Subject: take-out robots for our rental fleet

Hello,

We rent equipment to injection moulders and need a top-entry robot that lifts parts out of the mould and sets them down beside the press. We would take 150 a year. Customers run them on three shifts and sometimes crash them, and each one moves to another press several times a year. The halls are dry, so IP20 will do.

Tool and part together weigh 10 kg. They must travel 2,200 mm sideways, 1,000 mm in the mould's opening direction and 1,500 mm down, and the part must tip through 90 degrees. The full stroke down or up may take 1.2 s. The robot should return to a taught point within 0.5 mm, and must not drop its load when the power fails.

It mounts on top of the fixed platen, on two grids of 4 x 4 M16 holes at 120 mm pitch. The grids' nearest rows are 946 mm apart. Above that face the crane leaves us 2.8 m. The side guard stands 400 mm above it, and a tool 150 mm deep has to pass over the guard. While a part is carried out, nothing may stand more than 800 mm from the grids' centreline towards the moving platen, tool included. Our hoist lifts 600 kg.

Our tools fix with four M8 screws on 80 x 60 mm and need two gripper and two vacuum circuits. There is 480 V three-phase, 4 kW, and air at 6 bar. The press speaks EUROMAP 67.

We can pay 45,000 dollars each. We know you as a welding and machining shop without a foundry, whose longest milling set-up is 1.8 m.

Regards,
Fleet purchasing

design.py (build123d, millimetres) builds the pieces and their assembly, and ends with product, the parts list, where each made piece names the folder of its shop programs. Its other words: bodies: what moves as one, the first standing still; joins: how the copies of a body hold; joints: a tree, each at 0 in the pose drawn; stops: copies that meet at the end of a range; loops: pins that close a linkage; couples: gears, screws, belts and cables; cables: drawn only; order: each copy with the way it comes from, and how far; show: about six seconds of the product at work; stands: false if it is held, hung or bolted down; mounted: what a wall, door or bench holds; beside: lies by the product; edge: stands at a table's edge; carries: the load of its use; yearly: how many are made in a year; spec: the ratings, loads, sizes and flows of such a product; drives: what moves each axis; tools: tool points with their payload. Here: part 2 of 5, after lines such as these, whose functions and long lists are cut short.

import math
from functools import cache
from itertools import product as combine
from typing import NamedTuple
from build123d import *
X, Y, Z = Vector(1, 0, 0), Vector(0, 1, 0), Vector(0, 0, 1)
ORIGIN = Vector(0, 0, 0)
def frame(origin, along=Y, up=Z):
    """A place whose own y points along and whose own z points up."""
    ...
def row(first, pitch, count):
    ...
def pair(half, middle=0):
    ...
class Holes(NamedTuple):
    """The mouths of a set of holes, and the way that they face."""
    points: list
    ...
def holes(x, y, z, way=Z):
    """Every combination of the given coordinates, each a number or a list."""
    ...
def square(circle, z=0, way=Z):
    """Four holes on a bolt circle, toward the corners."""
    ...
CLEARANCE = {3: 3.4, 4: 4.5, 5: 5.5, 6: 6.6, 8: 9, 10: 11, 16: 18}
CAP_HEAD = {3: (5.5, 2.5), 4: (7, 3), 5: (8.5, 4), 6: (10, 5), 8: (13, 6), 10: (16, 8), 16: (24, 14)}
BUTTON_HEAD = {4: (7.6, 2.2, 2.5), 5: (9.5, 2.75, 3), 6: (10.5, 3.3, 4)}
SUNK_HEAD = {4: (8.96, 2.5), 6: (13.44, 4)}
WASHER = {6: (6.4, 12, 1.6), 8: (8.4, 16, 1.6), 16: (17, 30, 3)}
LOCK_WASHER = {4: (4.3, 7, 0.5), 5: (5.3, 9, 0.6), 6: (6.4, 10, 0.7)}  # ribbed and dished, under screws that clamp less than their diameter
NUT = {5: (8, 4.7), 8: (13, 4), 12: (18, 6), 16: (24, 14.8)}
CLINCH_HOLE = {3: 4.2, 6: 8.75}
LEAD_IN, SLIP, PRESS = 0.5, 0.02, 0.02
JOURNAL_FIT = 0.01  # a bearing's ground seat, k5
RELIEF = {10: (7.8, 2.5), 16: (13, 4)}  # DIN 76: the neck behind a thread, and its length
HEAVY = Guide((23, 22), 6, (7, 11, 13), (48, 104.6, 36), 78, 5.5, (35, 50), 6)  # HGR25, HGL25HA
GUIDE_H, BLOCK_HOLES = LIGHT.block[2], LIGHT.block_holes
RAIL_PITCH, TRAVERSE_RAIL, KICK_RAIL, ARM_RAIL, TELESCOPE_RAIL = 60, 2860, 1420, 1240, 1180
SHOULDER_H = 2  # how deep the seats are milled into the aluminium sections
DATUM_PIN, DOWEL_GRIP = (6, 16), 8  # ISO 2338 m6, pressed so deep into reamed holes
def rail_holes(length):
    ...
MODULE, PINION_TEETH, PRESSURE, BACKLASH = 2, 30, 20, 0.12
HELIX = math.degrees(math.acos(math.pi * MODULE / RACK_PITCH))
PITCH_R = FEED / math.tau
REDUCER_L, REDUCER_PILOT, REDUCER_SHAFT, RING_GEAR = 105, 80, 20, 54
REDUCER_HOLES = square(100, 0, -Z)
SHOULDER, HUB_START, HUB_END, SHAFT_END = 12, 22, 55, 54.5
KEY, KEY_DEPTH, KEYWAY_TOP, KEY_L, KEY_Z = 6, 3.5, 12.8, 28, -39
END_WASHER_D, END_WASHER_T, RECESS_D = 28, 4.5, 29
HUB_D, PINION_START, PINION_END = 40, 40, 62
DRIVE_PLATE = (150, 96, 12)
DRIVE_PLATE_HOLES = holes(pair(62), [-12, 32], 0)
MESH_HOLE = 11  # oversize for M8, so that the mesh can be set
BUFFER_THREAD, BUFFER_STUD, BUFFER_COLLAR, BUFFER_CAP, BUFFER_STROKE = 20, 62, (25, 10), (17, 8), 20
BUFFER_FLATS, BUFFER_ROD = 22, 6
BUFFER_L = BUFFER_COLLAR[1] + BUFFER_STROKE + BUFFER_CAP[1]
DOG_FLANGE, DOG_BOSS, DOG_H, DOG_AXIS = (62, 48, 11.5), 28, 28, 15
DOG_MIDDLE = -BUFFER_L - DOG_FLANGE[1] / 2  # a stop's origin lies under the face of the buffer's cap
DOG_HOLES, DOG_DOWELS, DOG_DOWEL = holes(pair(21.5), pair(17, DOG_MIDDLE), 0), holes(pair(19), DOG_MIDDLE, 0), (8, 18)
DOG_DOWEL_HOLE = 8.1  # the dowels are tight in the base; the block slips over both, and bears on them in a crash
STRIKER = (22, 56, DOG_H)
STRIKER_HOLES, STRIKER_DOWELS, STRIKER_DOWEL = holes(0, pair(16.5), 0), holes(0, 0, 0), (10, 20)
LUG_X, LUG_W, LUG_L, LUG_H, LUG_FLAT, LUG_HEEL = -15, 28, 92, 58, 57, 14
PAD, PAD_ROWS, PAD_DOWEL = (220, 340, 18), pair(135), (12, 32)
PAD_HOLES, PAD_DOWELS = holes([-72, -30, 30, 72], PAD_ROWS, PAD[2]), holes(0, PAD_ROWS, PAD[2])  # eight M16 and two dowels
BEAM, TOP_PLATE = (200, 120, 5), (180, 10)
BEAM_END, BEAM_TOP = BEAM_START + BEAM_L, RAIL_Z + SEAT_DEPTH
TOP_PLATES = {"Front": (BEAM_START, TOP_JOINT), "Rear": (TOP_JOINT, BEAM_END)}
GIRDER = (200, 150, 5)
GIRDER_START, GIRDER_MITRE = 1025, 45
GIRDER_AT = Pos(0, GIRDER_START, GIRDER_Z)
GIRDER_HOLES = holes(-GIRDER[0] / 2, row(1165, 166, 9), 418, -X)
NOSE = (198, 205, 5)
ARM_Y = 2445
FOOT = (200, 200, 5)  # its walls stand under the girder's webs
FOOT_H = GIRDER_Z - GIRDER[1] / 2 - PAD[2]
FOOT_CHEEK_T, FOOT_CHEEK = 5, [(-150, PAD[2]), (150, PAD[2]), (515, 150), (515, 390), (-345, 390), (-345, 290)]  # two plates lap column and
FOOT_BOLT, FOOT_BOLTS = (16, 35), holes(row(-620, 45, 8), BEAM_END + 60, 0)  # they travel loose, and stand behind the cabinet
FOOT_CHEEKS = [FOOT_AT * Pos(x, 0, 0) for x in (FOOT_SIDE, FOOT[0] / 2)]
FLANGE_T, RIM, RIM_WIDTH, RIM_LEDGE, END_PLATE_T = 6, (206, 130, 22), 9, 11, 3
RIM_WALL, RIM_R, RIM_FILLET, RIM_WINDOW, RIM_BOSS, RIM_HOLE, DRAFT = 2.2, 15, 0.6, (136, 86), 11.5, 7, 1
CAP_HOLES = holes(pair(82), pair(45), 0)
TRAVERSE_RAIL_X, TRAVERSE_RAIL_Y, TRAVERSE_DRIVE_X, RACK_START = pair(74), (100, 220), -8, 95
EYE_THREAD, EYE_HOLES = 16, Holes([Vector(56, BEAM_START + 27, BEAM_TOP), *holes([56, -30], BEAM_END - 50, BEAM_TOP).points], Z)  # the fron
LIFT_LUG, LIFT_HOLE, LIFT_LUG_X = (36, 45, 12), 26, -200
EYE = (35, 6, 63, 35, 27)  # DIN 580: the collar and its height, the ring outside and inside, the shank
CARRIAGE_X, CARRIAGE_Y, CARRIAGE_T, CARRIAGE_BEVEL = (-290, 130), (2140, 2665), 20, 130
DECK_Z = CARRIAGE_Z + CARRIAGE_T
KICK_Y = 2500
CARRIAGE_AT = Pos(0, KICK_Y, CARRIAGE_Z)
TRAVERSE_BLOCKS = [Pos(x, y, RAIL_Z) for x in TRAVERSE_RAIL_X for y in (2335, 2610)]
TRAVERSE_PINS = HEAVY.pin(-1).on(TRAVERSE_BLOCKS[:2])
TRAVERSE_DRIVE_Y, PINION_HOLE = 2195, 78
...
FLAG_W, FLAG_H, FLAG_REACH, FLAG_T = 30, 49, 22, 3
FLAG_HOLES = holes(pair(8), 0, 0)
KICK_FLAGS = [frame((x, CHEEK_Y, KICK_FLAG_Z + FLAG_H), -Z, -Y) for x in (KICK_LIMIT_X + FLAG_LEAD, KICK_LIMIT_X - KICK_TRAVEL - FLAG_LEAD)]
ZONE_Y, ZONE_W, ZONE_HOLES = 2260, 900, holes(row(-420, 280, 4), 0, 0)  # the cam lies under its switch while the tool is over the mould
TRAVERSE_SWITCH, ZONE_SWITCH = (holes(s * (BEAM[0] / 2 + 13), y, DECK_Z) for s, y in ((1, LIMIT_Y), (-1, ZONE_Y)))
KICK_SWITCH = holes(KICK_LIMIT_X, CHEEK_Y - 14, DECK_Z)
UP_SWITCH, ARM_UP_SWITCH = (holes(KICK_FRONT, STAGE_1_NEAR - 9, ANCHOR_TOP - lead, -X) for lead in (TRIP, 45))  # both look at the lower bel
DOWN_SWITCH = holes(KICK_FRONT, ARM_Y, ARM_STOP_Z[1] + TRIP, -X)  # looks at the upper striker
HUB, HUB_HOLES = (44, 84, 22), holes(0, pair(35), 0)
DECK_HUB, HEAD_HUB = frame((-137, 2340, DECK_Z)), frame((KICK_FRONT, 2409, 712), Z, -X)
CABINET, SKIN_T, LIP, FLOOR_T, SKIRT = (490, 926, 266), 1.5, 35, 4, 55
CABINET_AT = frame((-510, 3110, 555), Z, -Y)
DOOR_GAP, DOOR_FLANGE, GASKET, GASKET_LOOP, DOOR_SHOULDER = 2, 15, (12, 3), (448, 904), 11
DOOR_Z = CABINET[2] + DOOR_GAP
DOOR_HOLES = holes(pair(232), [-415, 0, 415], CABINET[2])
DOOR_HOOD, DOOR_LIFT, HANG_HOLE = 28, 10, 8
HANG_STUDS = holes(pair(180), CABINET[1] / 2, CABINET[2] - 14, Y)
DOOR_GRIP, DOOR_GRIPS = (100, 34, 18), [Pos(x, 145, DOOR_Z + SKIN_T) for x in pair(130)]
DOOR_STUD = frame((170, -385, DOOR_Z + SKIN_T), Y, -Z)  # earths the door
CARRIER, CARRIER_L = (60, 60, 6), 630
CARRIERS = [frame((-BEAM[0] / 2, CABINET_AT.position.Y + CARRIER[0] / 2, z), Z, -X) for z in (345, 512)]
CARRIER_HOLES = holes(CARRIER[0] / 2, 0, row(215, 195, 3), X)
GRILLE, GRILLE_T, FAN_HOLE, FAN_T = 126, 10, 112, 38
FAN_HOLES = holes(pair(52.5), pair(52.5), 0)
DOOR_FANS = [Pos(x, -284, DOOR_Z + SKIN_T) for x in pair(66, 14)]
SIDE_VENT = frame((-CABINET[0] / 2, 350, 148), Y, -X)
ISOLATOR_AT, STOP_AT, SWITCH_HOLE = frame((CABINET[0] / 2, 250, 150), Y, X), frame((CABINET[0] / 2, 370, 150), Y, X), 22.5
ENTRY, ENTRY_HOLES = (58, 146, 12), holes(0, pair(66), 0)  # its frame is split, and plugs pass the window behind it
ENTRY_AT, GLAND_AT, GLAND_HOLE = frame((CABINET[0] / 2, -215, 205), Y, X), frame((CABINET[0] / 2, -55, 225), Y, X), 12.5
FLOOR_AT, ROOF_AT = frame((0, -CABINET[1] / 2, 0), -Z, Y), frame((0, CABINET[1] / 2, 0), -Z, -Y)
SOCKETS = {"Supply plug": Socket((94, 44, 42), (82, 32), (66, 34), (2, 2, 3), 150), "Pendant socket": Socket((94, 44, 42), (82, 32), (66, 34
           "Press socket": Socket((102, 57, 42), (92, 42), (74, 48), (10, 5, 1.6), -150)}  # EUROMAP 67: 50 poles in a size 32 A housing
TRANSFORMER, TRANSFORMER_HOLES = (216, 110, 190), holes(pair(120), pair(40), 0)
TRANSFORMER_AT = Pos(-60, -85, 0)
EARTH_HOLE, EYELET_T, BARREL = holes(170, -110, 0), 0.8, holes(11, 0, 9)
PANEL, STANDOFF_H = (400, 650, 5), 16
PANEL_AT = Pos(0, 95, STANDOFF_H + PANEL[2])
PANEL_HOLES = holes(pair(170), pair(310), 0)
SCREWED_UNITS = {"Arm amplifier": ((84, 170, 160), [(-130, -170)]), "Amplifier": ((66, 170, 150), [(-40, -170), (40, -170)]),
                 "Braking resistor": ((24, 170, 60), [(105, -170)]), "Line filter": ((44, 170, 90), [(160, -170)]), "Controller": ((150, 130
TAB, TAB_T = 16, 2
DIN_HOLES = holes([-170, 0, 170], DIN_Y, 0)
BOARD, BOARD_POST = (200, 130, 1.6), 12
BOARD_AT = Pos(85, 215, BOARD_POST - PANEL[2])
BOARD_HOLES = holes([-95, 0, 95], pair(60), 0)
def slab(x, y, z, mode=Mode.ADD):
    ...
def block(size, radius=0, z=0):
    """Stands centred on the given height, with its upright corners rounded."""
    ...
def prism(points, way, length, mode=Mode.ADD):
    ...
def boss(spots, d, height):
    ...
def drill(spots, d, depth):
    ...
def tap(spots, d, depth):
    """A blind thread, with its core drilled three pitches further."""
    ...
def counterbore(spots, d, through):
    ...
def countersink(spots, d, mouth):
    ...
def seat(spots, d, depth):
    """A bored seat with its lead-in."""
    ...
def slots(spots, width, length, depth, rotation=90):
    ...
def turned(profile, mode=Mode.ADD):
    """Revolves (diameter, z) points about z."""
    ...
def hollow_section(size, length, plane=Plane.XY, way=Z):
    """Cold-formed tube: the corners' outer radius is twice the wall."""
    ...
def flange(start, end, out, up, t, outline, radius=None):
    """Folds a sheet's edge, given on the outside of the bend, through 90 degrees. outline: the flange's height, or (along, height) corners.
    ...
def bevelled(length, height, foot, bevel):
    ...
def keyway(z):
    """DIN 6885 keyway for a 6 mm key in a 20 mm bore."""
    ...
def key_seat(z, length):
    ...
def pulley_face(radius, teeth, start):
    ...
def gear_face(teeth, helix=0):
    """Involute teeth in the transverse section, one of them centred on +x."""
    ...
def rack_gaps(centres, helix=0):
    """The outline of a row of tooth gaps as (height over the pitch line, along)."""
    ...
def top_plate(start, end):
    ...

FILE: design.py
@cache
def make_front_top_plate():
    return top_plate(*TOP_PLATES["Front"])


@cache
def make_rear_top_plate():
    return top_plate(*TOP_PLATES["Rear"])


@cache
def make_girder():
    overhang = GIRDER[1] / 2 * math.tan(math.radians(GIRDER_MITRE))
    with BuildPart() as part:
        hollow_section(GIRDER, BEAM_END - GIRDER_START + overhang, Plane.XZ.offset(overhang), Y)
        split(bisect_by=Plane.XZ.rotated((GIRDER_MITRE, 0, 0)), keep=Keep.BOTTOM)
        drill(GIRDER_HOLES.within(GIRDER_AT), CLEARANCE[10], GIRDER[2] + 1)
    return part.part


@cache
def make_girder_nose():
    with BuildPart() as part:
        block(NOSE, 10)
    return part.part


@cache
def make_girder_end():
    with BuildPart() as part:
        block((GIRDER[0] - 2, GIRDER[1] - 2, NOSE[2]), 10)
    return part.part


@cache
def make_foot_column():
    with BuildPart() as part:
        hollow_section(FOOT, FOOT_H)
    return part.part


@cache
def make_foot_cheek():
    with BuildPart() as part:
        with BuildSketch(Plane.YZ) as outline:
            Polygon(*FOOT_CHEEK, align=None)
            fillet([v for v in outline.vertices() if v.Y > PAD[2]], 30)
        extrude(amount=FOOT_CHEEK_T)
        for spots in (CLIP_HOLE.on(CLIPS).raised(-CLIP_T), REGULATOR_HOLES.at(REGULATOR_AT), DUMP_VALVE_HOLES.at(DUMP_VALVE_AT), holes(0, 0, 0).at(FOOT_EARTH)):
            drill(spots.within(FOOT_CHEEKS[0]), 5, FOOT_CHEEK_T)
    return part.part


@cache
def make_foot_plate():
    with BuildPart() as part:
        block(PAD, 10)
        drill(PAD_HOLES, CLEARANCE[16], PAD[2])
        drill(PAD_DOWELS, PAD_DOWEL[0], PAD[2])
        drill(holes(0, 0, PAD[2]), CLEARANCE[16], PAD[2])  # vents the column
    return part.part


@cache
def make_beam_flange():
    with BuildPart() as part:
        block((BEAM[0] - 2, BEAM[1] - 2, FLANGE_T), 2 * BEAM[2])
        drill(CAP_HOLES.raised(FLANGE_T), 6, FLANGE_T)
    return part.part


def drafted(inset, z, height, taper, mode=Mode.ADD):
    """The rim's outline, so far inside its edge, raised from a height."""
    with BuildSketch(Plane.XY.offset(z)) as outline:
        RectangleRounded(RIM[0] - 2 * inset, RIM[1] - 2 * inset, RIM_R - inset)
    extrude(outline.sketch, height, taper=taper, mode=mode)


@cache
def rim_hollow():
    """The room in the back of the rim."""
    with BuildPart() as room:
        drafted(RIM_WALL, 0, RIM[2] - RIM_WALL, DRAFT)
        drafted(RIM_WIDTH - RIM_WALL, RIM_LEDGE - RIM_WALL, RIM[2], -DRAFT, Mode.SUBTRACT)
        fillet(room.edges().group_by(Axis.Z)[-1], 1)
        with Locations(*CAP_HOLES.points):
            Cone(RIM_BOSS / 2, RIM_BOSS / 2 + 0.2, RIM_LEDGE, align=(Align.CENTER, Align.CENTER, Align.MIN), mode=Mode.SUBTRACT)
        fillet([e for e in room.edges().filter_by_position(Axis.Z, 1, RIM_LEDGE) if e.is_closed], RIM_FILLET)
    return room.part


@cache
def make_end_rim():
    with BuildPart() as part:
        drafted(0, 0, RIM[2], DRAFT)
        drafted(RIM_WIDTH, RIM_LEDGE, RIM[2], -DRAFT, Mode.SUBTRACT)
        fillet(part.edges().group_by(Axis.Z)[-1], 1 + RIM_WALL)
        fillet(part.faces().filter_by(Plane.XY).sort_by(Axis.Z)[1].edges(), RIM_FILLET)
        add(rim_hollow(), mode=Mode.SUBTRACT)
        with BuildSketch():
            RectangleRounded(*RIM_WINDOW, 10)
        extrude(amount=RIM_LEDGE, taper=-DRAFT, mode=Mode.SUBTRACT)
        with Locations(*CAP_HOLES.points):
            Cone(RIM_HOLE / 2, RIM_HOLE / 2 + 0.2, RIM_LEDGE, align=(Align.CENTER, Align.CENTER, Align.MIN), mode=Mode.SUBTRACT)
    return part.part


@cache
def make_end_plate():
    with BuildPart() as part:
        block((RIM[0] - 2 * RIM_WIDTH - 1.5, RIM[1] - 2 * RIM_WIDTH - 1.5, END_PLATE_T), 6)
        drill(CAP_HOLES.raised(END_PLATE_T), CLEARANCE[6], END_PLATE_T)
    return part.part


@cache
def make_buffer_lug():
    with BuildPart() as part:
        with BuildSketch(Plane.YZ.shift_origin((0, -BUFFER_L, 0))):
            Polygon((-LUG_L, 0), (0, 0), (0, LUG_H), (-LUG_FLAT, LUG_H), (-LUG_L, LUG_HEEL), align=None)
        extrude(amount=LUG_W / 2, both=True)
        drill(holes(0, -BUFFER_L, LUG_AXIS, Y), BUFFER_THREAD, LUG_L)
    return part.part


@cache
def make_lifting_lug():
    foot, height, t = LIFT_LUG
    with BuildPart() as part:
        with BuildSketch():
            with BuildLine():
                Polyline((-LIFT_HOLE, height), (-foot / 2, 0), (foot / 2, 0), (LIFT_HOLE, height))
                CenterArc((0, height), LIFT_HOLE, 0, 180)
            make_face()
        extrude(amount=t / 2, both=True)
        drill(holes(0, height, t / 2), LIFT_HOLE, t)
    return part.part


@cache
def make_buffer_block():
    width, length, t = DOG_FLANGE
    with BuildPart() as part:
        slab(pair(width / 2), pair(length / 2, DOG_MIDDLE), (0, t))
        slab(pair(DOG_BOSS / 2), pair(length / 2, DOG_MIDDLE), (t, DOG_H))
        counterbore(DOG_HOLES.raised(t), 6, t)
        drill(DOG_DOWELS.raised(t), DOG_DOWEL_HOLE, t)
        drill(holes(0, -BUFFER_L, DOG_AXIS, Y), BUFFER_THREAD, length)
    return part.part


@cache
def make_striker():
    with BuildPart() as part:
        block(STRIKER)
        counterbore(STRIKER_HOLES.raised(DOG_H), 8, DOG_H)
        drill(STRIKER_DOWELS.raised(DOG_H), STRIKER_DOWEL[0], DOG_H)
    return part.part


def dog_seats(places):
    """The tapped and the reamed holes under buffer blocks, each with its diameter."""
    return [(DOG_HOLES.on(places), 6), (DOG_DOWELS.on(places), DOG_DOWEL[0])]


def striker_seats(places):
    return [(STRIKER_HOLES.on(places), 8), (STRIKER_DOWELS.on(places), STRIKER_DOWEL[0])]


@cache
def make_hanger():
    outer = HANGER_R + HANGER_T
    with BuildPart() as part:
        slab((-HANGER_L, -outer), pair(HANGER_W / 2), (0, HANGER_T))
        flange((-outer, -HANGER_W / 2, 0), (-outer, HANGER_W / 2, 0), X, Z, HANGER_T, HANGER_H, HANGER_R)
        drill(HANGER_HOLES.raised(HANGER_T), CLEARANCE[6], HANGER_T)
        drill(holes([CHAIN_X + BEAM[0] / 2 + x for x in pair(TRAY_STUD_X)], 0, HANGER_T), CLEARANCE[5], HANGER_T)
    return part.part


@cache
def make_tray_strip():
    inner, edge = TRAY_EDGES[0], TRAY_EDGES[1] - 2 * TRAY_T
    ends = [s * (TRAY_L / 2 - WIDE_LINK.tail + r) for s in (-1, 1) for r in WIDE_LINK.rows]
    with BuildPart() as part:
        slab((inner, edge), pair(TRAY_L / 2), (0, TRAY_T))
        flange((edge, -TRAY_L / 2, 0), (edge, TRAY_L / 2, 0), X, Z, TRAY_T, bevelled(TRAY_L, TRAY_H, 12, TRAY_BEVEL))
        slots(holes(TRAY_SLOT[0], 0, TRAY_T), *TRAY_SLOT[1:], TRAY_T)
        drill(TRAY_STUDS, 5, TRAY_T)
        drill(holes(WIDE_LINK.screws[1], ends, TRAY_T), CLEARANCE[5], TRAY_T)
    return part.part


def switch_target(width, spots):
    top = FLAG_H - 2 * FLAG_T
    with BuildPart() as part:
        slab(pair(width / 2), (-9, top), (0, FLAG_T))
        flange((-width / 2, top, 0), (width / 2, top, 0), Y, Z, FLAG_T, FLAG_REACH)
        drill(spots.raised(FLAG_T), CLEARANCE[5], FLAG_T)
    return part.part


@cache
def make_flag():
    return switch_target(FLAG_W, FLAG_HOLES)


@cache
def make_zone_cam():
    return switch_target(ZONE_W, ZONE_HOLES)


# Carriage
@cache
def make_carriage():
    (left, right), (near, far) = CARRIAGE_X, CARRIAGE_Y
    top = lambda spots: spots.level(DECK_Z).within(CARRIAGE_AT)
    with BuildPart() as part:
        with BuildSketch(Plane.XY.shift_origin((0, -KICK_Y, 0))) as outline:
            Polygon((left, near), (right, near), (right, far), (left + CARRIAGE_BEVEL, far), (left, far - CARRIAGE_BEVEL), align=None)
            fillet(outline.vertices(), 8)
            with Locations((TRAVERSE_DRIVE_X, TRAVERSE_DRIVE_Y)):
                Circle(PINION_HOLE / 2, mode=Mode.SUBTRACT)
            for x, y, width, length in CABLE_SLOTS:
                with Locations((x, y)):
                    RectangleRounded(width, length, 10, mode=Mode.SUBTRACT)
        extrude(amount=CARRIAGE_T)
        counterbore(top(HEAVY.block_holes.on(TRAVERSE_BLOCKS)), HEAVY.screw, CARRIAGE_T)
        counterbore(top(BLOCK_HOLES.on(KICK_BLOCKS)).behind(CARRIAGE_T), 5, CARRIAGE_T)
        counterbore(top(POST_HOLES.on(DRIVE_POSTS)).behind(CARRIAGE_T), 8, CARRIAGE_T)
        for spots, d in ((DRIVE_PLATE_HOLES.at(TRAVERSE_DRIVE), 8), (MAST_HOLES.at(MAST_FOOT_AT), 8), *dog_seats([KICK_HOME_DOG]), *striker_seats([DECK_STRIKER]),
                         (TRAVERSE_PINS, DATUM_PIN[0]), (KICK_PINS, DATUM_PIN[0]), (TRAVERSE_SWITCH, 12), (ZONE_SWITCH, 12), (KICK_SWITCH, 12)):
            drill(top(spots), d, CARRIAGE_T)
        tap(top(HUB_HOLES.at(DECK_HUB)), 4, 12)
        tap(TROUGH_HOLES.within(CARRIAGE_AT), 6, 15)
    return part.part


@cache
def make_drive_plate():
    t = DRIVE_PLATE[2]
    with BuildPart() as part:
        block(DRIVE_PLATE, 6, -t)
        seat(holes(0, 0, 0), REDUCER_PILOT, t)
        counterbore(REDUCER_HOLES.raised(t), 6, t)
        drill(DRIVE_PLATE_HOLES, MESH_HOLE, t)
    return part.part


@cache
def make_drive_post():
    with BuildPart() as part:
        block(POST)
        tap(POST_HOLES.raised(POST[2]), 8, 20)
        tap(POST_HOLES.behind(0), 8, 20)
        tap(PINION_GUARD_HOLES, 4, 9)
    return part.part


@cache
def make_pinion_guard():
    with BuildPart() as part:
        block(PINION_GUARD, 5)
        drill(PINION_GUARD_HOLES.on(DRIVE_POSTS).within(PINION_GUARD_AT).raised(PINION_GUARD[2]), CLEARANCE[4], PINION_GUARD[2])
    return part.part


@cache
def make_pinion():
    face = PINION_END - PINION_START
    twist = math.degrees(face * math.tan(math.radians(HELIX)) / PITCH_R)
    with BuildPart() as part:
        add(Solid.extrude_linear_with_rotation(Pos(0, 0, -PINION_END) * Rot(0, 0, -twist / 2) * gear_face(PINION_TEETH, HELIX), (0, 0, -PINION_END), Z * face, twist))
        turned([(0, -PINION_START), (HUB_D, -PINION_START), (HUB_D, -HUB_START - 1), (HUB_D - 2, -HUB_START), (0, -HUB_START)])
        seat(holes(0, 0, -HUB_START), REDUCER_SHAFT, PINION_END)
        seat(holes(0, 0, -PINION_END, -Z), RECESS_D, PINION_END - HUB_END)
        keyway((-HUB_END, -HUB_START))
    return part.part


def ring(outside, bore, length):
    with BuildPart() as part:
        Cylinder(outside / 2, length, align=(Align.CENTER, Align.CENTER, Align.MIN))
        Hole(bore / 2)
    return part.part


@cache
def make_shaft_spacer():
    with BuildPart() as part:
        add(ring(END_WASHER_D, REDUCER_SHAFT + 0.5, HUB_START - SHOULDER))
        chamfer(part.edges().filter_by(GeomType.CIRCLE).group_by(SortBy.RADIUS)[-1], LEAD_IN)
    return part.part


@cache
def make_end_washer():
    with BuildPart() as part:
        add(ring(END_WASHER_D, CLEARANCE[6], END_WASHER_T))
        countersink(holes(0, 0, END_WASHER_T), CLEARANCE[6], SUNK_HEAD[6][0])
    return part.part


@cache
def make_trough():
    length, height = TROUGH_Y[1] - TROUGH_Y[0], DECK_Z - 1 - TROUGH_AT.position.Z
    wall = [(0, 16), (-TROUGH_FLARE, 16 + TROUGH_FLARE), (-TROUGH_FLARE, height), (length + TROUGH_FLARE, height), (length + TROUGH_FLARE, 16 + TROUGH_FLARE), (length, 16)]
    with BuildPart() as part:
        slab((TROUGH_T, TROUGH_W), (0, length), (0, TROUGH_T))
        flange((TROUGH_T, 0, 0), (TROUGH_T, length, 0), -X, Z, TROUGH_T, wall)
        drill(TROUGH_HOLES.within(TROUGH_AT).raised(TROUGH_T), CLEARANCE[6], TROUGH_T)
        drill(WIDE_LINK.end_holes(1).at(MAIN_CHAIN_ENDS[1]).within(TROUGH_AT), CLEARANCE[5], TROUGH_T)
    return part.part


@cache
def make_mast():
    lean = math.radians(MAST_LEAN)
    rise, out = Vector(-math.sin(lean), 0, math.cos(lean)), Vector(-math.cos(lean), 0, -math.sin(lean))
    length, heel = (SHELF_Z - MAST_AT.position.Z - MAST_T * out.Z) / rise.Z, 2 * MAST_T * math.tan(lean)
    web = length - heel
    with BuildPart() as part:
        prism([ORIGIN, X * MAST_W, *[Vector(x, 0, z) for x, z in MAST_HEAD], rise * length], Y, MAST_T)
        flange(rise * heel, rise * length, out, Y, MAST_T, [(0, MAST_WEB), (web - 140, MAST_WEB), (web - 70, MAST_WEB + 70), (web - 70, MAST_REACH), (web, MAST_REACH)])
    return part.part


@cache
def make_mast_foot():
    with BuildPart() as part:
        block(MAST_FOOT, 5)
        drill(MAST_HOLES.raised(MAST_FOOT[2]), CLEARANCE[8], MAST_FOOT[2])
    return part.part


@cache
def make_mast_shelf():
    with BuildPart() as part:
        block(SHELF, 6)
        drill(NARROW_LINK.end_holes(-1).at(KICK_CHAIN_ENDS[0]).within(SHELF_AT), 5, SHELF[2])
    return part.part


# Kick beam and head
@cache
def kick_section():
    with BuildSketch() as section:
        with Locations((0, KICK_H / 2)):
            RectangleRounded(KICK_W, KICK_H, KICK_R)
        with Locations((KICK_W / 2, LEDGE_TOP - LEDGE_T / 2)):
            RectangleRounded(2 * LEDGE_W, LEDGE_T, 1)
        with BuildSketch(mode=Mode.SUBTRACT) as room:
            with Locations((0, KICK_FLOOR)):
                Rectangle(KICK_W - 2 * KICK_WALL, KICK_H - KICK_FLOOR - KICK_WALL, align=(Align.CENTER, Align.MIN))
            with Locations((0, KICK_H / 2)), GridLocations(KICK_W, KICK_H, 2, 2):
                Rectangle(2 * KICK_PORT, 2 * KICK_PORT, mode=Mode.SUBTRACT)
            fillet(room.vertices(), 3)
    return section.sketch


@cache
def make_kick_beam():
    length = KICK_FRONT - KICK_REAR
    with BuildPart() as part:
        extrude(Plane.YZ * kick_section(), length, dir=-X)
        split(bisect_by=Plane((-length, 0, KICK_TIP), z_dir=Z.rotate(Axis.Y, -KICK_SLOPE)), keep=Keep.BOTTOM)
        inside = lambda spots: spots.within(KICK_AT)
        with BuildSketch(*inside(KICK_WINDOWS).places):
            RectangleRounded(*KICK_WINDOW)
        extrude(amount=-KICK_WALL - 1, mode=Mode.SUBTRACT)
        slab((-length, 0), KICK_CHANNEL, (0, SHOULDER_H), Mode.SUBTRACT)
        tap(KICK_RAIL_HOLES, 5, KICK_FLOOR - SHOULDER_H + 1)
        for spots, d in dog_seats([KICK_REAR_DOG]):
            drill(inside(spots), d, KICK_FLOOR)
        drill(KICK_RACK_HOLES, 6, LEDGE_T)
        tap(inside(HEAD_BOLTS), 10, 30)
        tap(inside(COVER_HOLES), 5, 12)
        for spots, d in ((CHEEK_SIDE_HOLES, 6), (FLAG_HOLES.on(KICK_FLAGS), 5), (GUIDE_HOLES.at(KICK_GUIDE), 5), (GUIDE_END_HOLES.at(KICK_GUIDE), 5)):
            drill(inside(spots), d, KICK_WALL + 4)
    return part.part


@cache
def make_kick_cover():
    slope = math.radians(KICK_SLOPE)
    rise = KICK_H - 3 - KICK_TIP
    with BuildPart() as part:
        with BuildSketch(Plane.XZ) as section:
            with BuildLine():
                FilletPolyline((-COVER_T / 2, 2), (-COVER_T / 2, KICK_TIP + 0.8), (rise / math.tan(slope) - COVER_T / 2, KICK_TIP + rise + 0.8), radius=1.5 * COVER_T)
            trace(line_width=COVER_T)
        extrude(amount=KICK_W / 2 - 1, both=True)
        drill(COVER_HOLES.within(Pos(KICK_REAR, KICK_Y, KICK_Z)).raised(COVER_T), CLEARANCE[5], COVER_T)
    return part.part


@cache
def make_chain_guide():
    width, length, height = GUIDE
    edge = width / 2 - 2 * GUIDE_T
    with BuildPart() as part:
        slab(pair(edge), (0, length), (0, GUIDE_T))
        for s in (-1, 1):
            flange((s * edge, 0, 0), (s * edge, length, 0), X * s, Z, GUIDE_T, bevelled(length, height, 12, GUIDE_BEVEL))
        for spots in (GUIDE_HOLES, GUIDE_END_HOLES):
            drill(spots.raised(GUIDE_T), CLEARANCE[5], GUIDE_T)
    return part.part


@cache
def make_head_plate():
    (near, far), (low, high), ear_low = HEAD_Y, HEAD_Z, HEAD_Z[1] - EAR
    corners = [(near, low), (far, low), (far, high), (EAR_FRONT + EAR_BEVEL, high), (EAR_FRONT, high - EAR_BEVEL), (EAR_FRONT, ear_low + EAR_BEVEL), (near, ear_low + EAR_BEVEL - (near - EAR_FRONT))]
    front = lambda spots: Holes([Vector(HEAD_FACE, p.Y, p.Z) for p in spots.points], X).within(HEAD_AT)
    back = lambda spots: front(spots).behind(HEAD_T)
    with BuildPart() as part:
        with BuildSketch(Plane.YZ) as outline:
            Polygon(*[(y - ARM_Y, z - low) for y, z in corners], align=None)
            fillet(outline.vertices(), 6)
        extrude(amount=HEAD_T)
        seat(back(holes(0, PULLEY_Y, DRIVE_Z)), REDUCER_PILOT, HEAD_T)
        counterbore(front(REDUCER_HOLES.at(VERTICAL_DRIVE)), 6, HEAD_T)
        counterbore(front(HEAD_BOLTS), 10, HEAD_T)
        counterbore(front(CHEEK_END_HOLES), 6, HEAD_T)
        counterbore(back(BLOCK_HOLES.on(ARM_BLOCKS)), 5, HEAD_T)
        seat(front(IDLER_HOLES), AXLE_D, HEAD_T)
        for spots, d in ((UP_SWITCH, 12), (ARM_UP_SWITCH, 12), (DOWN_SWITCH, 12), (ARM_PINS, DATUM_PIN[0]), *dog_seats(ARM_DOGS), (GRIP_HOLES.at(HEAD_GRIP), 5), (CHAIN_POST_HOLES, 6), (HUB_HOLES.at(HEAD_HUB), 4)):
            drill(front(spots), d, HEAD_T)
    return part.part


@cache
def make_head_cheek():
    length, height = KICK_FRONT - CHEEK_REAR, KICK_TOP - 10 - HEAD_Z[0]
    with BuildPart() as part:
        with BuildSketch(Plane.XZ):
            Polygon((-length, 35), (-20, 0), (0, 0), (0, height), (-length, height), align=None)
        extrude(amount=CHEEK_T)
        drill(CHEEK_SIDE_HOLES.within(CHEEK_AT).raised(CHEEK_T), CLEARANCE[6], CHEEK_T)
        tap(CHEEK_END_HOLES.within(CHEEK_AT), 6, 15)
        for spots, d in striker_seats([CHEEK_STRIKER]):
            drill(spots.within(CHEEK_AT), d, CHEEK_T)
    return part.part

@cache
def make_chain_post():
    t, width, height = CHAIN_POST
    with BuildPart() as part:
        slab((-t, 0), pair(width / 2), (0, height))
        drill(CHAIN_POST_HOLES.within(CHAIN_POST_AT).raised(t), CLEARANCE[6], t)
        drill(NARROW_LINK.end_holes(-1).at(ARM_CHAIN_ENDS[0]).within(CHAIN_POST_AT), 5, t)
    return part.part


# Belt drive
def hub_profile(stock=0):
    """From the bearing's journal over the pulley's seat to its shoulder, as (diameter, z). stock: what is left on both seats for grinding."""
    end, journal, d = JOURNAL_START + BEARINGS["6907"][3], JOURNAL_D + JOURNAL_FIT + stock, PULLEY_BORE + PULLEY_PRESS + stock
    return [(journal - 2 * LEAD_IN, -end), (journal, LEAD_IN - end), (journal, -JOURNAL_START), (d - 2 * LEAD_IN, -JOURNAL_START), (d, LEAD_IN - JOURNAL_START), (d, -PULLEY_START), (PULLEY_HUB, -PULLEY_START)]


@cache
def make_pulley_hub():
    end = -hub_profile()[0][1]
    with BuildPart() as part:
        turned([(0, -end), *hub_profile(), (PULLEY_HUB, -HUB_START - 1), (PULLEY_HUB - 2, -HUB_START), (0, -HUB_START)])
        seat(holes(0, 0, -HUB_START), REDUCER_SHAFT, end)
        seat(holes(0, 0, -end, -Z), RECESS_D, end - HUB_END)
        keyway((-HUB_END, -HUB_START))
    return part.part


@cache
def make_drive_pulley():
    with BuildPart() as part:
        extrude(Pos(0, 0, -PULLEY_END) * pulley_face(PULLEY_R, PULLEY_TEETH, 90), PULLEY_END - PULLEY_START, dir=Z)
        drill(holes(0, 0, 0), PULLEY_BORE, PULLEY_END)
    return part.part


def roller_bores():
    drill(holes(0, 0, ROLLER_W), ROLLER_WEB, ROLLER_W)
    seat(holes(0, 0, ROLLER_W), ROLLER_SEAT - PRESS, ROLLER_DEPTH)
    seat(holes(0, 0, 0, -Z), ROLLER_SEAT - PRESS, ROLLER_DEPTH)


@cache
def make_idler():
    tread, rim = IDLER
    with BuildPart() as part:
        turned([(0, 0), (rim, 0), (rim, ROLLER_FLANGE), (tread, ROLLER_FLANGE), (tread, ROLLER_W - ROLLER_FLANGE), (rim, ROLLER_W - ROLLER_FLANGE), (rim, ROLLER_W), (0, ROLLER_W)])
        roller_bores()
    return part.part


@cache
def make_return_pulley():
    with BuildPart() as part:
        extrude(pulley_face(LOOP_R, RETURN_TEETH, 180 / RETURN_TEETH), ROLLER_W, dir=Z)
        boss(holes(0, 0, [0, ROLLER_W - ROLLER_FLANGE]), RETURN_RIM, ROLLER_FLANGE)
        roller_bores()
    return part.part


def axle_shank(spigot, stud):
    """From the stud's tip over its thread and neck to the seat of the hexagon, as (diameter, z)."""
    d, (neck, relief), tip = AXLE_D - JOURNAL_FIT, RELIEF[AXLE_THREAD], -spigot - stud
    pilot = [(AXLE_THREAD, -spigot), (d, LEAD_IN - spigot), (d, 0)] if spigot else []
    return [(AXLE_THREAD - 3, tip), (AXLE_THREAD, tip + 1.5), (AXLE_THREAD, -spigot - relief), (neck, -spigot - relief), (neck, -spigot), *pilot]


def axle_journal(collar, journal):
    """From the hexagon over the bearings' shoulder to the journal's end, as (diameter, z)."""
    d, end = AXLE_D - JOURNAL_FIT, collar + journal
    return [(AXLE_SHOULDER, collar - 2), (AXLE_SHOULDER, collar), (d, collar), (d, end - LEAD_IN), (d - 2 * LEAD_IN, end)]


def axle(shank, journal):
    with BuildPart() as part:
        with BuildSketch():
            RegularPolygon(AXLE_HEX / 2, 6, major_radius=False)
        extrude(amount=journal[0][1])
        turned([(0, shank[0][1]), *shank, (AXLE_SHOULDER, 0), *journal, (0, journal[-1][1])])
        tap(holes(0, 0, journal[-1][1]), 6, 14)
    return part.part


@cache
def make_idler_axle():
    return axle(axle_shank(IDLER_SPIGOT, IDLER_STUD), axle_journal(IDLER_COLLAR, IDLER_JOURNAL))


@cache
def make_return_axle():
    return axle(axle_shank(0, RETURN_STUD), axle_journal(RETURN_COLLAR, RETURN_JOURNAL))


@cache
def make_axle_cap():
    return ring(AXLE_SHOULDER, CLEARANCE[6], AXLE_CAP_T)


@cache
def make_axle_ring():
    return ring(AXLE_SHOULDER, SPACER_BORE, AXLE_CAP_T)


@cache
def make_bearing_spacer():
    return ring(AXLE_SHOULDER, SPACER_BORE, SPACER_L)


@cache
def make_bearing_plate():
    (bore, depth), t = BEARINGS["6907"][2:], OUTER[2]
    with BuildPart() as part:
        block(OUTER, 4)
        seat(holes(0, 0, 0, -Z), bore, depth + OUTER_FLOAT)
        drill(holes(0, 0, t), bore - 6, t)
        axles = holes(pair(IDLER_OFFSET), IDLER_Y - PULLEY_Y, 0, -Z)
        drill(axles, CLEARANCE[6], t)
        seat(axles, AXLE_D, AXLE_PILOT)
        tap(GUARD_HOLES, 4, 8)
    return part.part


@cache
def make_belt_guard():
    height, width, t = GUARD
    face, edge = -OUTER[1] / 2 - t, 2 * t - GUARD_REACH
    with BuildPart() as part:
        slab(pair(height / 2), (face, face + t), (edge, width - GUARD_REACH))
        slab(pair(GUARD_TONGUE / 2), (face, face + t), (edge, OUTER[2]))
        flange((-height / 2, face, edge), (height / 2, face, edge), -Z, Y, t, GUARD_LIP)
        drill(GUARD_HOLES.raised(t), CLEARANCE[4], t)
    return part.part


def belt_grooves():
    count = GRIP[1] // BELT_PITCH
    slots(holes(0, row(-(count - 1) * BELT_PITCH / 2, BELT_PITCH, count), GRIP[2]), GROOVE_W, GROOVE_L, GROOVE_DEPTH, 0)


@cache
def make_belt_anchor():
    width, length, t = GRIP
    with BuildPart() as part:
        slab(pair(width / 2), (-length / 2 - ANCHOR_TAIL, length / 2), (0, t))
        belt_grooves()
        drill(GRIP_HOLES, 5, t)
        slots(ANCHOR_HOLES.raised(t), CLEARANCE[6], CLEARANCE[6] + ADJUST, t)
        drill(ANCHOR_DOWEL.raised(t), DOG_DOWEL[0], t)
        tap(holes(0, -length / 2 - ANCHOR_TAIL, JACK_AXIS, -Y), 5, 20)
    return part.part


@cache
def make_belt_cover():
    with BuildPart() as part:
        block((*GRIP[:2], BELT_COVER_T), 2, GRIP[2] - BELT_COVER_T)
        drill(GRIP_HOLES, CLEARANCE[5], BELT_COVER_T)
    return part.part


@cache
def make_belt_grip():
    with BuildPart() as part:
        block(GRIP)
        belt_grooves()
        drill(GRIP_HOLES, CLEARANCE[5], GRIP[2])
    return part.part


@cache
def make_belt_post():
    with BuildPart() as part:
        block((*GRIP[:2], BELT_POST_H), z=GRIP[2] - BELT_POST_H)
        drill(GRIP_HOLES, CLEARANCE[5], BELT_POST_H)
    return part.part


@cache
def make_tow_block():
    reach, clear = LOOP_Y + GRIP[0] / 2 - STAGE_2_FAR, LOOP_Y - GRIP[0] / 2 - STAGE_2_FAR
    with BuildPart() as part:
        with BuildSketch(Plane.XY.offset(-GRIP[1] / 2)) as outline:
            Polygon((TOW_LEG, 0), (TOW_L, 0), (TOW_L, TOW_FOOT), (TOW_LEG + 14, TOW_FOOT), (TOW_LEG, reach - 30), (TOW_LEG, reach), (0, reach), (0, clear), align=None)
            fillet([v for v in outline.vertices() if abs(v.X - TOW_LEG - 14) < 1], 8.5)
        extrude(amount=GRIP[1])
        tap(GRIP_HOLES.raised(BELT_BACK).at(TOW_GRIP).within(TOW_AT).behind(0), 5, 15)
        drill(TOW_HOLES.within(TOW_AT).raised(TOW_FOOT + 1), CLEARANCE[6], TOW_FOOT + 1)
    return part.part


@cache
def make_pulley_plate():
    t = RETURN_PLATE[2]
    with BuildPart() as part:
        block(RETURN_PLATE)
        drill(holes(0, 0, t), AXLE_THREAD, t)
        slots(RETURN_PLATE_HOLES.raised(t), CLEARANCE[6], CLEARANCE[6] + ADJUST, t)
        tap(holes(0, -RETURN_PLATE[1] / 2, JACK_AXIS, -Y), 5, 20)
    return part.part


@cache
def make_jack_block():
    with BuildPart() as part:
        slab(pair(JACK[0] / 2), (0, JACK[1]), (0, JACK[2]))
        drill(JACK_HOLES.raised(JACK[2]), CLEARANCE[5], JACK[2])
        drill(holes(0, 0, JACK_AXIS, -Y), CLEARANCE[5], JACK[1])
    return part.part


# Arm
def stage_section(size, walls):
    with BuildSketch() as section:
        RectangleRounded(size[0], size[1], STAGE_R)
        RectangleRounded(size[0] - 2 * walls[0], size[1] - 2 * walls[1], STAGE_R, mode=Mode.SUBTRACT)
    return section.sketch


@cache
def make_first_stage():
    half, length, blocks = STAGE_1[0] / 2, STAGE_1[2], BLOCK_HOLES.on(TELESCOPE_BLOCKS).behind(0)
    with BuildPart() as part:
        extrude(stage_section(STAGE_1, STAGE_1_WALLS), length)
        slab((-half, SHOULDER_H - half), ARM_CHANNEL, (0, length), Mode.SUBTRACT)
        slab((half - SHOULDER_H, half), BLOCK_CHANNEL, (0, length), Mode.SUBTRACT)
        for spots, d in ((rail_holes(ARM_RAIL).on(ARM_RAILS), 5), (blocks, CLEARANCE[5]), (blocks.behind(BLOCK_SEAT - ARM_SEAT), 9.5), *striker_seats(ARM_STRIKERS), *dog_seats(TELESCOPE_DOGS),
                         (ANCHOR_HOLES.on(ANCHORS), 6), (ANCHOR_DOWEL.at(ANCHORS[0]), DOG_DOWEL[0]), (RETURN_PLATE_HOLES.on(RETURN_PLATES), 6), *[(JACK_HOLES.at(place), 5) for place in JACKS]):
            drill(spots.within(STAGE_1_AT), d, STAGE_1_WALLS[0] + 1)
    return part.part


@cache
def make_second_stage():
    half, length, screw_tip = STAGE_2[0] / 2, STAGE_2[2], holes(STAGE_2_FRONT, KICK_Y + NARROW_LINK.screws[0], ARM_GUIDE.position.Z + GUIDE_END, X)
    with BuildPart() as part:
        extrude(stage_section(STAGE_2, STAGE_2_WALLS), length)
        slab((-half, SHOULDER_H - half), TELESCOPE_CHANNEL, (0, length), Mode.SUBTRACT)
        for spots, d in ((rail_holes(TELESCOPE_RAIL).at(TELESCOPE_RAIL_AT), 5), *striker_seats([TELESCOPE_STRIKER]), (TOW_HOLES, 6), (BRACKET_HOLES, 6), (ISLAND_HOLES.at(ISLAND_AT), 5),
                         (HOSE_IN, HOSE_GROMMET[1]), (HOSE_OUT, HOSE_GROMMET[1]), (SPIGOT_HOLES, CLEARANCE[6])):
            drill(spots.within(STAGE_2_AT), d, STAGE_2_WALLS[0] + 1)
        drill(screw_tip.within(STAGE_2_AT), CLEARANCE[6], 3)
    return part.part


@cache
def make_chain_bracket():
    edge, height, width = BRACKET_R + BRACKET_T, BRACKET_Z[1] - BRACKET_Z[0], KICK_Y + GUIDE[0] / 2 - STAGE_2_NEAR
    corners = [(edge, 0), (STAGE_2[1], 0), (STAGE_2[1], 85), (width, BRACKET_STEP), (width, height), (width - GUIDE[0], height), (edge, STAGE_2_Z + STAGE_2[2] - BRACKET_Z[0])]
    with BuildPart() as part:
        prism([(0, y, z) for y, z in corners], X, BRACKET_T)
        flange((0, edge, 0), (0, edge, BRACKET_STEP), -Y, X, BRACKET_T, BRACKET_LIP, BRACKET_R)
        drill(BRACKET_HOLES.within(BRACKET_AT).raised(BRACKET_T), CLEARANCE[6], BRACKET_T)
        for spots in (GUIDE_HOLES, GUIDE_END_HOLES):
            drill(spots.at(ARM_GUIDE).within(BRACKET_AT), 5, BRACKET_T)
    return part.part


# Wrist
@cache
def make_wrist_adapter():
    spigot = [STAGE_2[k] - 2 * STAGE_2_WALLS[k] - SPIGOT_PLAY for k in (0, 1)]
    with BuildPart() as part:
        with BuildSketch(Plane.XY.shift_origin((0, -SPIGOT_PLAY / 2, 0))):
            RectangleRounded(*spigot, STAGE_R + 1)
        extrude(amount=SPIGOT_H)
        chamfer(part.edges().group_by(Axis.Z)[-1], 1)
        block((STAGE_2[1], STAGE_2[1], ADAPTER_T), 5, -ADAPTER_T)
        counterbore(TIE_HOLES, 8, ADAPTER_T)
        tap(SPIGOT_HOLES.within(STAGE_2_AT).raised(-STAGE_2_WALLS[1]), 6, 15)
    return part.part


@cache
def make_wrist_housing():
    (back, front), (low, high), half = HOUSING_X, HOUSING_Z, CYLINDER[1] / 2
    with BuildPart() as part:
        with BuildSketch(Plane.XZ):
            Polygon((back, low), (front - HOUSING_CORNER, low), (front, low + HOUSING_CORNER), (front, high), (back, high), align=None)
        extrude(amount=half, both=True)
        for s in (-1, 1):
            side = frame((0, s * half, 0), Z, Y * s)
            seat(holes(0, 0, 0).at(side), BEARINGS["6205"][2], half)
            tap(square(LID_CIRCLE).at(side), 4, 10)
        seat(holes(WRIST_OFFSET, 0, high), SLEEVE_D, high - low)
        tap(TIE_HOLES.at(Pos(WRIST_OFFSET, 0, high)), 8, 22)
        tap(COUPLER_HOLES.at(COUPLER_AT).within(WRIST_AT), 4, 10)
        for spots, depth in zip(STOP_HOLES, (16, 26)):
            tap(spots, STOP_SCREW[0], depth)
    return part.part


def sleeve_profile():
    """The outside from the floor, and the inside from the mouth, as (diameter, z)."""
    d, low, high = SLEEVE_D + SLEEVE_PRESS, HOUSING_Z[0], HOUSING_Z[0] + SLEEVE_L
    return ([(d - 2 * LEAD_IN, low), (d, low + LEAD_IN), (d, high)], [(WRIST_RACK_D + 2 * LEAD_IN, high), (WRIST_RACK_D, high - LEAD_IN), (WRIST_RACK_D, low + SLEEVE_FLOOR)])


@cache
def make_rack_sleeve():
    (outside, inside), (side, half) = sleeve_profile(), SLEEVE_WINDOW
    with BuildPart() as part:
        turned([(0, outside[0][1]), *outside, *inside, (0, inside[-1][1])])
        slab((-SLEEVE_D, side), pair(SLEEVE_D), pair(half), Mode.SUBTRACT)
    return part.part


def wrist_shaft_profile(stock=0):
    """One half, from the toothed middle outward, as (diameter, z). stock: what is left on the journal for grinding."""
    journal, d = BEARINGS["6205"][0] + JOURNAL_FIT + stock, REDUCER_SHAFT - SLIP
    seat_end, end = WRIST_BEARING_Y + BEARINGS["6205"][3], FLAP_Y + FLAP_T - 0.5
    return [(31, WRIST_FACE / 2), (31, WRIST_BEARING_Y), (journal, WRIST_BEARING_Y), (journal, seat_end), (24, seat_end + 1), (24, FLAP_Y), (d, FLAP_Y), (d, end - LEAD_IN), (d - 1, end)]


@cache
def make_wrist_shaft():
    profile = wrist_shaft_profile()
    end = profile[-1][1]
    with BuildPart() as part:
        extrude(gear_face(WRIST_TEETH), WRIST_FACE / 2, both=True)
        turned([(0, -end), *[(d, -z) for d, z in profile[::-1]], *profile, (0, end)])
        for s in (-1, 1):
            key_seat(s * (FLAP_Y + end) / 2, WRIST_KEY_L)
            tap(holes(0, 0, s * end, Z * s), 6, 14)
    return part.part


def wrist_rack_gaps():
    return row(2 * math.pi * MODULE - WRIST_RACK_TOP, -math.pi * MODULE, WRIST_RACK_GAPS)[::-1]


def wrist_rack_profile():
    """From the guided body to the M10 stud, as (diameter, z)."""
    d, (neck, relief) = WRIST_RACK_D - WRIST_RACK_PLAY, RELIEF[10]
    return [(d - 2, -WRIST_RACK_L), (d, 1 - WRIST_RACK_L), (d, 0), (neck, 0), (neck, relief), (10, relief), (10, WRIST_STUD - 1), (8, WRIST_STUD)]


@cache
def make_wrist_rack():
    d, line, gaps = WRIST_RACK_D, WRIST_R - WRIST_OFFSET, wrist_rack_gaps()
    with BuildPart() as part:
        turned([(0, -WRIST_RACK_L), *wrist_rack_profile(), (0, WRIST_STUD)])
        slab((-d, line - MODULE), pair(d), (-WRIST_RACK_L, 0), Mode.SUBTRACT)
        prism([(line - h, -d, z) for h, z in rack_gaps(gaps)], Y, 2 * d, Mode.SUBTRACT)
        drill(TOMMY_HOLE, TOMMY_D, d)  # a pin holds the rack while it is tightened on the rod
    return part.part


def lid_profile():
    """The outside and the inside, each from the spigot's end, as (diameter, z)."""
    bore, width = BEARINGS["6205"][2:]
    spigot, d = CYLINDER[1] / 2 - WRIST_BEARING_Y - width, bore - 0.04
    return ([(d - 1, -spigot), (d, LEAD_IN - spigot), (d, 0), (LID_D, 0), (LID_D, LID_T - LEAD_IN), (LID_D - 1, LID_T)],
            [(LID_RECESS, -spigot), (LID_RECESS, -2), (LID_BORE, -2), (LID_BORE, LID_T)])


@cache
def make_bearing_lid():
    outside, inside = lid_profile()
    with BuildPart() as part:
        turned(outside + inside[::-1])
        drill(square(LID_CIRCLE, LID_T), CLEARANCE[4], LID_T)
        countersink(square(LID_CIRCLE, LID_T), CLEARANCE[4], SUNK_HEAD[4][0])
    return part.part


@cache
def make_flap_cheek():
    with BuildPart() as part:
        with BuildSketch():
            with BuildLine():
                Polyline((FLAP_R, 0), (FLAP_FOOT / 2, 18 - FLAP_REACH), (FLAP_FOOT / 2, -FLAP_REACH), (-FLAP_FOOT / 2, -FLAP_REACH), (-FLAP_FOOT / 2, 18 - FLAP_REACH), (-FLAP_R, 0))
                CenterArc((0, 0), FLAP_R, 0, 180)
            make_face()
        extrude(amount=FLAP_T)
        seat(holes(0, 0, FLAP_T), REDUCER_SHAFT, FLAP_T)
        countersink(holes(0, 0, 0, -Z), REDUCER_SHAFT, REDUCER_SHAFT + 2 * LEAD_IN)
        keyway((0, FLAP_T))
        tap(holes(sorted({p.X for p in FLAP_HOLES.points}), -FLAP_REACH, FLAP_T / 2, -Y), 6, 14)
    return part.part


@cache
def make_tool_plate():
    with BuildPart() as part:
        block(TOOL_PLATE, 8)
        drill(TOOL_HOLES, 8, TOOL_PLATE[2])
        counterbore(FLAP_HOLES, 6, TOOL_PLATE[2])
    return part.part


# Cabinet
@cache
def make_cabinet_carrier():
    with BuildPart() as part:
        hollow_section(CARRIER, CARRIER_L)
        drill(CARRIER_HOLES, 6, CARRIER[2] + 1)
    return part.part


def fan_opening(place):
    drill(holes(0, 0, 0).at(place), FAN_HOLE, SKIN_T)
    drill(FAN_HOLES.at(place), CLEARANCE[4], SKIN_T)


@cache
def make_cabinet_shell():
    width, height, depth = CABINET
    bend, (low, high) = 2 * SKIN_T, pair(height / 2)
    with BuildPart() as part:
        slab(pair(width / 2 - bend), (low, high), (0, SKIN_T))
        for s in (-1, 1):
            flange((s * (width / 2 - bend), low, 0), (s * (width / 2 - bend), high, 0), X * s, Z, SKIN_T, depth - bend)
            flange((s * width / 2, low, depth - bend), (s * width / 2, high, depth - bend), Z, -X * s, SKIN_T, LIP)
        drill(DOOR_HOLES, CLINCH_HOLE[6], SKIN_T)
        drill(PANEL_HOLES.at(PANEL_AT).raised(SKIN_T - STANDOFF_H - PANEL[2]), CLINCH_HOLE[6], SKIN_T)
        drill(CARRIER_HOLES.on(CARRIERS).within(CABINET_AT).raised(SKIN_T), CLEARANCE[6], SKIN_T)
        fan_opening(SIDE_VENT)
        drill(holes(0, 0, 0).on([ISOLATOR_AT, STOP_AT]), SWITCH_HOLE, SKIN_T)
        with BuildSketch(Plane(ISOLATOR_AT)):
            Rectangle(3.2, 12.9, align=(Align.CENTER, Align.MIN))  # IEC 60947-5-1 keyway: the switch can't turn in its hole
        extrude(amount=-SKIN_T, mode=Mode.SUBTRACT)
        drill(holes(0, 0, 0).at(GLAND_AT), GLAND_HOLE, SKIN_T)
        drill(ENTRY_HOLES.at(ENTRY_AT), CLEARANCE[4], SKIN_T)
        with BuildSketch(Plane(ENTRY_AT)):
            RectangleRounded(ENTRY[0] - 12, ENTRY[1] - 28, 4)
        extrude(amount=-SKIN_T, mode=Mode.SUBTRACT)
    return part.part


def cabinet_lid(t, half):
    """Roof or floor, on z = 0 and below, with the lip that the door seals on."""
    depth, lip, bend = CABINET[2], CABINET[0] / 2 - LIP - 1, 2 * t
    slab(pair(half), (bend - depth, 0), (-t, 0))
    flange((-lip, bend - depth, -t), (lip, bend - depth, -t), -Y, Z, t, LIP - 5)


@cache
def make_cabinet_roof():
    with BuildPart() as part:
        cabinet_lid(SKIN_T, CABINET[0] / 2)
        drill(HANG_STUDS.within(ROOF_AT).behind(0), 5, SKIN_T)
    return part.part


@cache
def make_cabinet_floor():
    edge, length = CABINET[0] / 2 - 2 * FLOOR_T, CABINET[2] - 18
    skirt = [(0, SKIRT), (36, SKIRT), (60, SKIRT - 24), (length - 60, SKIRT - 24), (length - 36, SKIRT), (length, SKIRT)]
    with BuildPart() as part:
        cabinet_lid(FLOOR_T, edge)
        for s in (-1, 1):
            flange((s * edge, 0, 0), (s * edge, -length, 0), X * s, -Z, FLOOR_T, skirt)
        for plug in SOCKETS.values():
            drill(plug.holes.at(plug.place), 4, FLOOR_T)
            with BuildSketch(Plane(plug.place)):
                RectangleRounded(*plug.window, 3)
            extrude(amount=-FLOOR_T, mode=Mode.SUBTRACT)
        drill(TRANSFORMER_HOLES.at(TRANSFORMER_AT), CLINCH_HOLE[6], FLOOR_T)
        drill(EARTH_HOLE, CLEARANCE[5], FLOOR_T)
    return part.part


@cache
def make_cabinet_door():
    x, high, face = CABINET[0] / 2 - 0.5, CABINET[1] / 2 + FLOOR_T - 0.5, DOOR_Z + SKIN_T
    low = -high - DOOR_LIFT
    with BuildPart() as part:
        slab(pair(x), (low, high), (DOOR_Z, face))
        for s, y, depth in ((-1, low, DOOR_FLANGE), (1, high, DOOR_HOOD)):
            flange((s * x, low + 1, face), (s * x, high - 1, face), X * s, -Z, SKIN_T, DOOR_FLANGE)
            flange((1 - x, y, face), (x - 1, y, face), Y * s, -Z, SKIN_T, depth)
        drill(HANG_STUDS.raised(DOOR_LIFT), HANG_HOLE, DOOR_LIFT)
        drill(DOOR_HOLES.raised(DOOR_GAP + SKIN_T), DOOR_SHOULDER + 1, SKIN_T)
        drill(holes(0, 0, 0, -Z).at(DOOR_STUD), 5, SKIN_T)
        for place in DOOR_FANS:
            fan_opening(place)
        with BuildSketch(*DOOR_GRIPS):
            RectangleRounded(*DOOR_GRIP[:2], 4)
        extrude(amount=-SKIN_T, mode=Mode.SUBTRACT)
    return part.part


def unit_holes(size):
    return holes(0, pair(size[1] / 2 + TAB / 2), 0)


@cache
def make_back_panel():
    t = PANEL[2]
    with BuildPart() as part:
        block(PANEL, 4, -t)
        drill(PANEL_HOLES, CLEARANCE[6], t)
        drill(DIN_HOLES, 4, t)
        for size, spots in SCREWED_UNITS.values():
            drill(unit_holes(size).on([Pos(*p) for p in spots]), 4, t)
        drill(BOARD_HOLES.at(BOARD_AT).raised(t - BOARD_POST), CLINCH_HOLE[3], t)
    return part.part


@cache
def make_relay_board():
    with BuildPart() as part:
        block(BOARD)
        drill(BOARD_HOLES.raised(BOARD[2]), 3.2, BOARD[2])
    return part.part


# Standard parts
def socket(top, across, depth):
    with BuildSketch(Plane.XY.offset(top)) as outline:
        RegularPolygon(across / 2, 6, major_radius=False)
    extrude(outline.sketch, -depth, mode=Mode.SUBTRACT)


@cache
def make_screw(d, length):
    with BuildPart() as part:
        turned([(0, -length), (d, -length), (d, 0), (CAP_HEAD[d][0], 0), (CAP_HEAD[d][0], d), (0, d)])
        socket(d, CAP_HEAD[d][1], 0.55 * d)
    return part.part


@cache
def make_button_screw(d, length):
    head, height, key = BUTTON_HEAD[d]
    with BuildPart() as part:
        turned([(0, -length), (d, -length), (d, 0), (head, 0), (head, 0.15 * height), (0.9 * head, 0.4 * height), (0.45 * head, height), (0, height)])
        socket(height, key, 0.6 * height)
    return part.part


@cache
def make_countersunk_screw(d, length):
    head, key = SUNK_HEAD[d]
    with BuildPart() as part:
        turned([(0, -length), (d, -length), (d, (d - head) / 2), (head, 0), (0, 0)])
        socket(0, key, 0.44 * d)
    return part.part


@cache
def make_washer(d):
    bore, outside, t = WASHER[d]
    return ring(outside, bore, t)


@cache
def make_ribbed_washer(d):
    bore, outside, t = LOCK_WASHER[d]
    return ring(outside, bore, t)


def hexagon(across, z, height):
    with BuildSketch(Plane.XY.offset(z)) as outline:
        RegularPolygon(across / 2, 6, major_radius=False)
    extrude(outline.sketch, height, dir=Z)


@cache
def make_stop_screw():
    with BuildPart() as part:
        hexagon(STOP_HEAD[0], 0, STOP_HEAD[1])
        boss(holes(0, 0, 0, -Z), *STOP_SCREW)
    return part.part


@cache
def make_foot_bolt():
    """It stands on its head."""
    with BuildPart() as part:
        hexagon(NUT[16][0], 0, 11)
        turned([(0, 11), (NUT[16][0], 11), (34.5, 12.8), (34.5, 15.2), (0, 15.2)])
        boss(holes(0, 0, 15.2), *FOOT_BOLT)
    return part.part


@cache
def make_eye_bolt():
    collar, height, outside, inside, shank = EYE
    with BuildPart() as part:
        with Locations((0, 0, outside / 2)):
            Torus((outside + inside) / 4, (outside - inside) / 4 - 0.1, rotation=(0, 90, 0))
        turned([(0, -shank), (EYE_THREAD, -shank), (EYE_THREAD, 0), (collar, 0), (collar, height), (0, 2 * height)])
    return part.part


@cache
def make_dowel(d, length):
    with BuildPart() as part:
        boss(holes(0, 0, 0), d, length)
        chamfer(part.edges().filter_by(GeomType.CIRCLE), d / 10)
    return part.part


@cache
def make_nut(d):
    with BuildPart() as part:
        with BuildSketch():
            RegularPolygon(NUT[d][0] / 2, 6, major_radius=False)
            Circle(d / 2, mode=Mode.SUBTRACT)
        extrude(amount=NUT[d][1])
    return part.part


@cache
def make_lock_nut():
    with BuildPart() as part:
        add(make_nut(5))
        turned([(5, NUT[5][1]), (7.5, NUT[5][1]), (6.4, 6.2), (5, 6.2)])
    return part.part


@cache
def make_stud(length):
    with BuildPart() as part:
        boss(holes(0, 0, 0), 5, length)
    return part.part


@cache
def make_clinch_nut():
    with BuildPart() as part:
        turned([(6, -0.9), (CLINCH_HOLE[6], -0.9), (CLINCH_HOLE[6], 0), (11, 0), (11, 4), (6, 4)])
    return part.part


@cache
def make_standoff(d, length):
    return ring(CLINCH_HOLE[d], d, length)


@cache
def make_key(length):
    with BuildPart() as part:
        with BuildSketch(Plane.YZ.offset(REDUCER_SHAFT / 2 - KEY_DEPTH)):
            SlotOverall(length, KEY, rotation=90)
        extrude(amount=KEY)
    return part.part


@cache
def make_inner_ring(size):
    bore, middle, _, width = BEARINGS[size]
    return ring(middle, bore, width)


@cache
def make_outer_ring(size):
    _, middle, outside, width = BEARINGS[size]
    return ring(outside, middle + 0.1, width)

@cache
def make_buffer():
    (collar, height), (cap, t) = BUFFER_COLLAR, BUFFER_CAP
    with BuildPart() as part:
        boss(holes(0, 0, 0), collar, height)
        slab(pair(BUFFER_FLATS / 2), pair(collar), (0, height), Mode.INTERSECT)
        boss(holes(0, 0, 0, -Z), BUFFER_THREAD, BUFFER_STUD)
        boss(holes(0, 0, height), BUFFER_ROD, BUFFER_STROKE)
        boss(holes(0, 0, BUFFER_L - t), cap, t)
        chamfer([part.edges().sort_by(Axis.Z)[k] for k in (0, -1)], 1)
    return part.part


@cache
def make_conduit():
    return ring(*CONDUIT)


@cache
def make_conduit_clip():
    r, tabs = CONDUIT[0] / 2, (0, CLIP_TAB + CLIP_W / 2)
    with BuildPart() as part:
        Cylinder(r + CLIP_T, CLIP_W)
        slab((r - CLIP_GAP - CLIP_T, r + CLIP_T), tabs, pair(CLIP_W / 2))
        Hole(r)
        slab((r - CLIP_GAP, r), tabs, pair(CLIP_W / 2), Mode.SUBTRACT)
        drill(CLIP_HOLE.raised(CLIP_GAP + CLIP_T), CLEARANCE[5], CLIP_GAP + 2 * CLIP_T)
    return part.part


@cache
def make_grommet(size, wall):
    bore, neck, rim = size
    with BuildPart() as part:
        turned([(bore, 2), (rim - 2, 2), (rim, 0), (neck, 0), (neck, -wall), (neck + 1.6, -wall), (neck - 1, -wall - 3), (bore, -wall - 3)])
    return part.part


@cache
def make_window_grommet():
    length, width, radius = KICK_WINDOW
    with BuildPart() as part:
        for grow, z, height in ((3, 0, 2), (0, -KICK_WALL, KICK_WALL), (0.8, -KICK_WALL - 2, 2)):
            block((length + 2 * grow, width + 2 * grow, height), radius + grow, z)
        with BuildSketch():
            RectangleRounded(length - 4, width - 4, radius - 2)
        extrude(amount=2 * KICK_WALL, both=True, mode=Mode.SUBTRACT)
    return part.part


@cache
def make_lock_washer():
    return ring(10, 5.3, EYELET_T)


@cache
def make_earth_lug():
    with BuildPart() as part:
        add(ring(10, 5.3, EYELET_T))
        slab((4, BARREL.points[0].X), pair(2.5), (0, EYELET_T))
        boss(BARREL.raised(-BARREL.points[0].Z), 6, BARREL.points[0].Z)
        drill(BARREL, 4, 7)
    return part.part
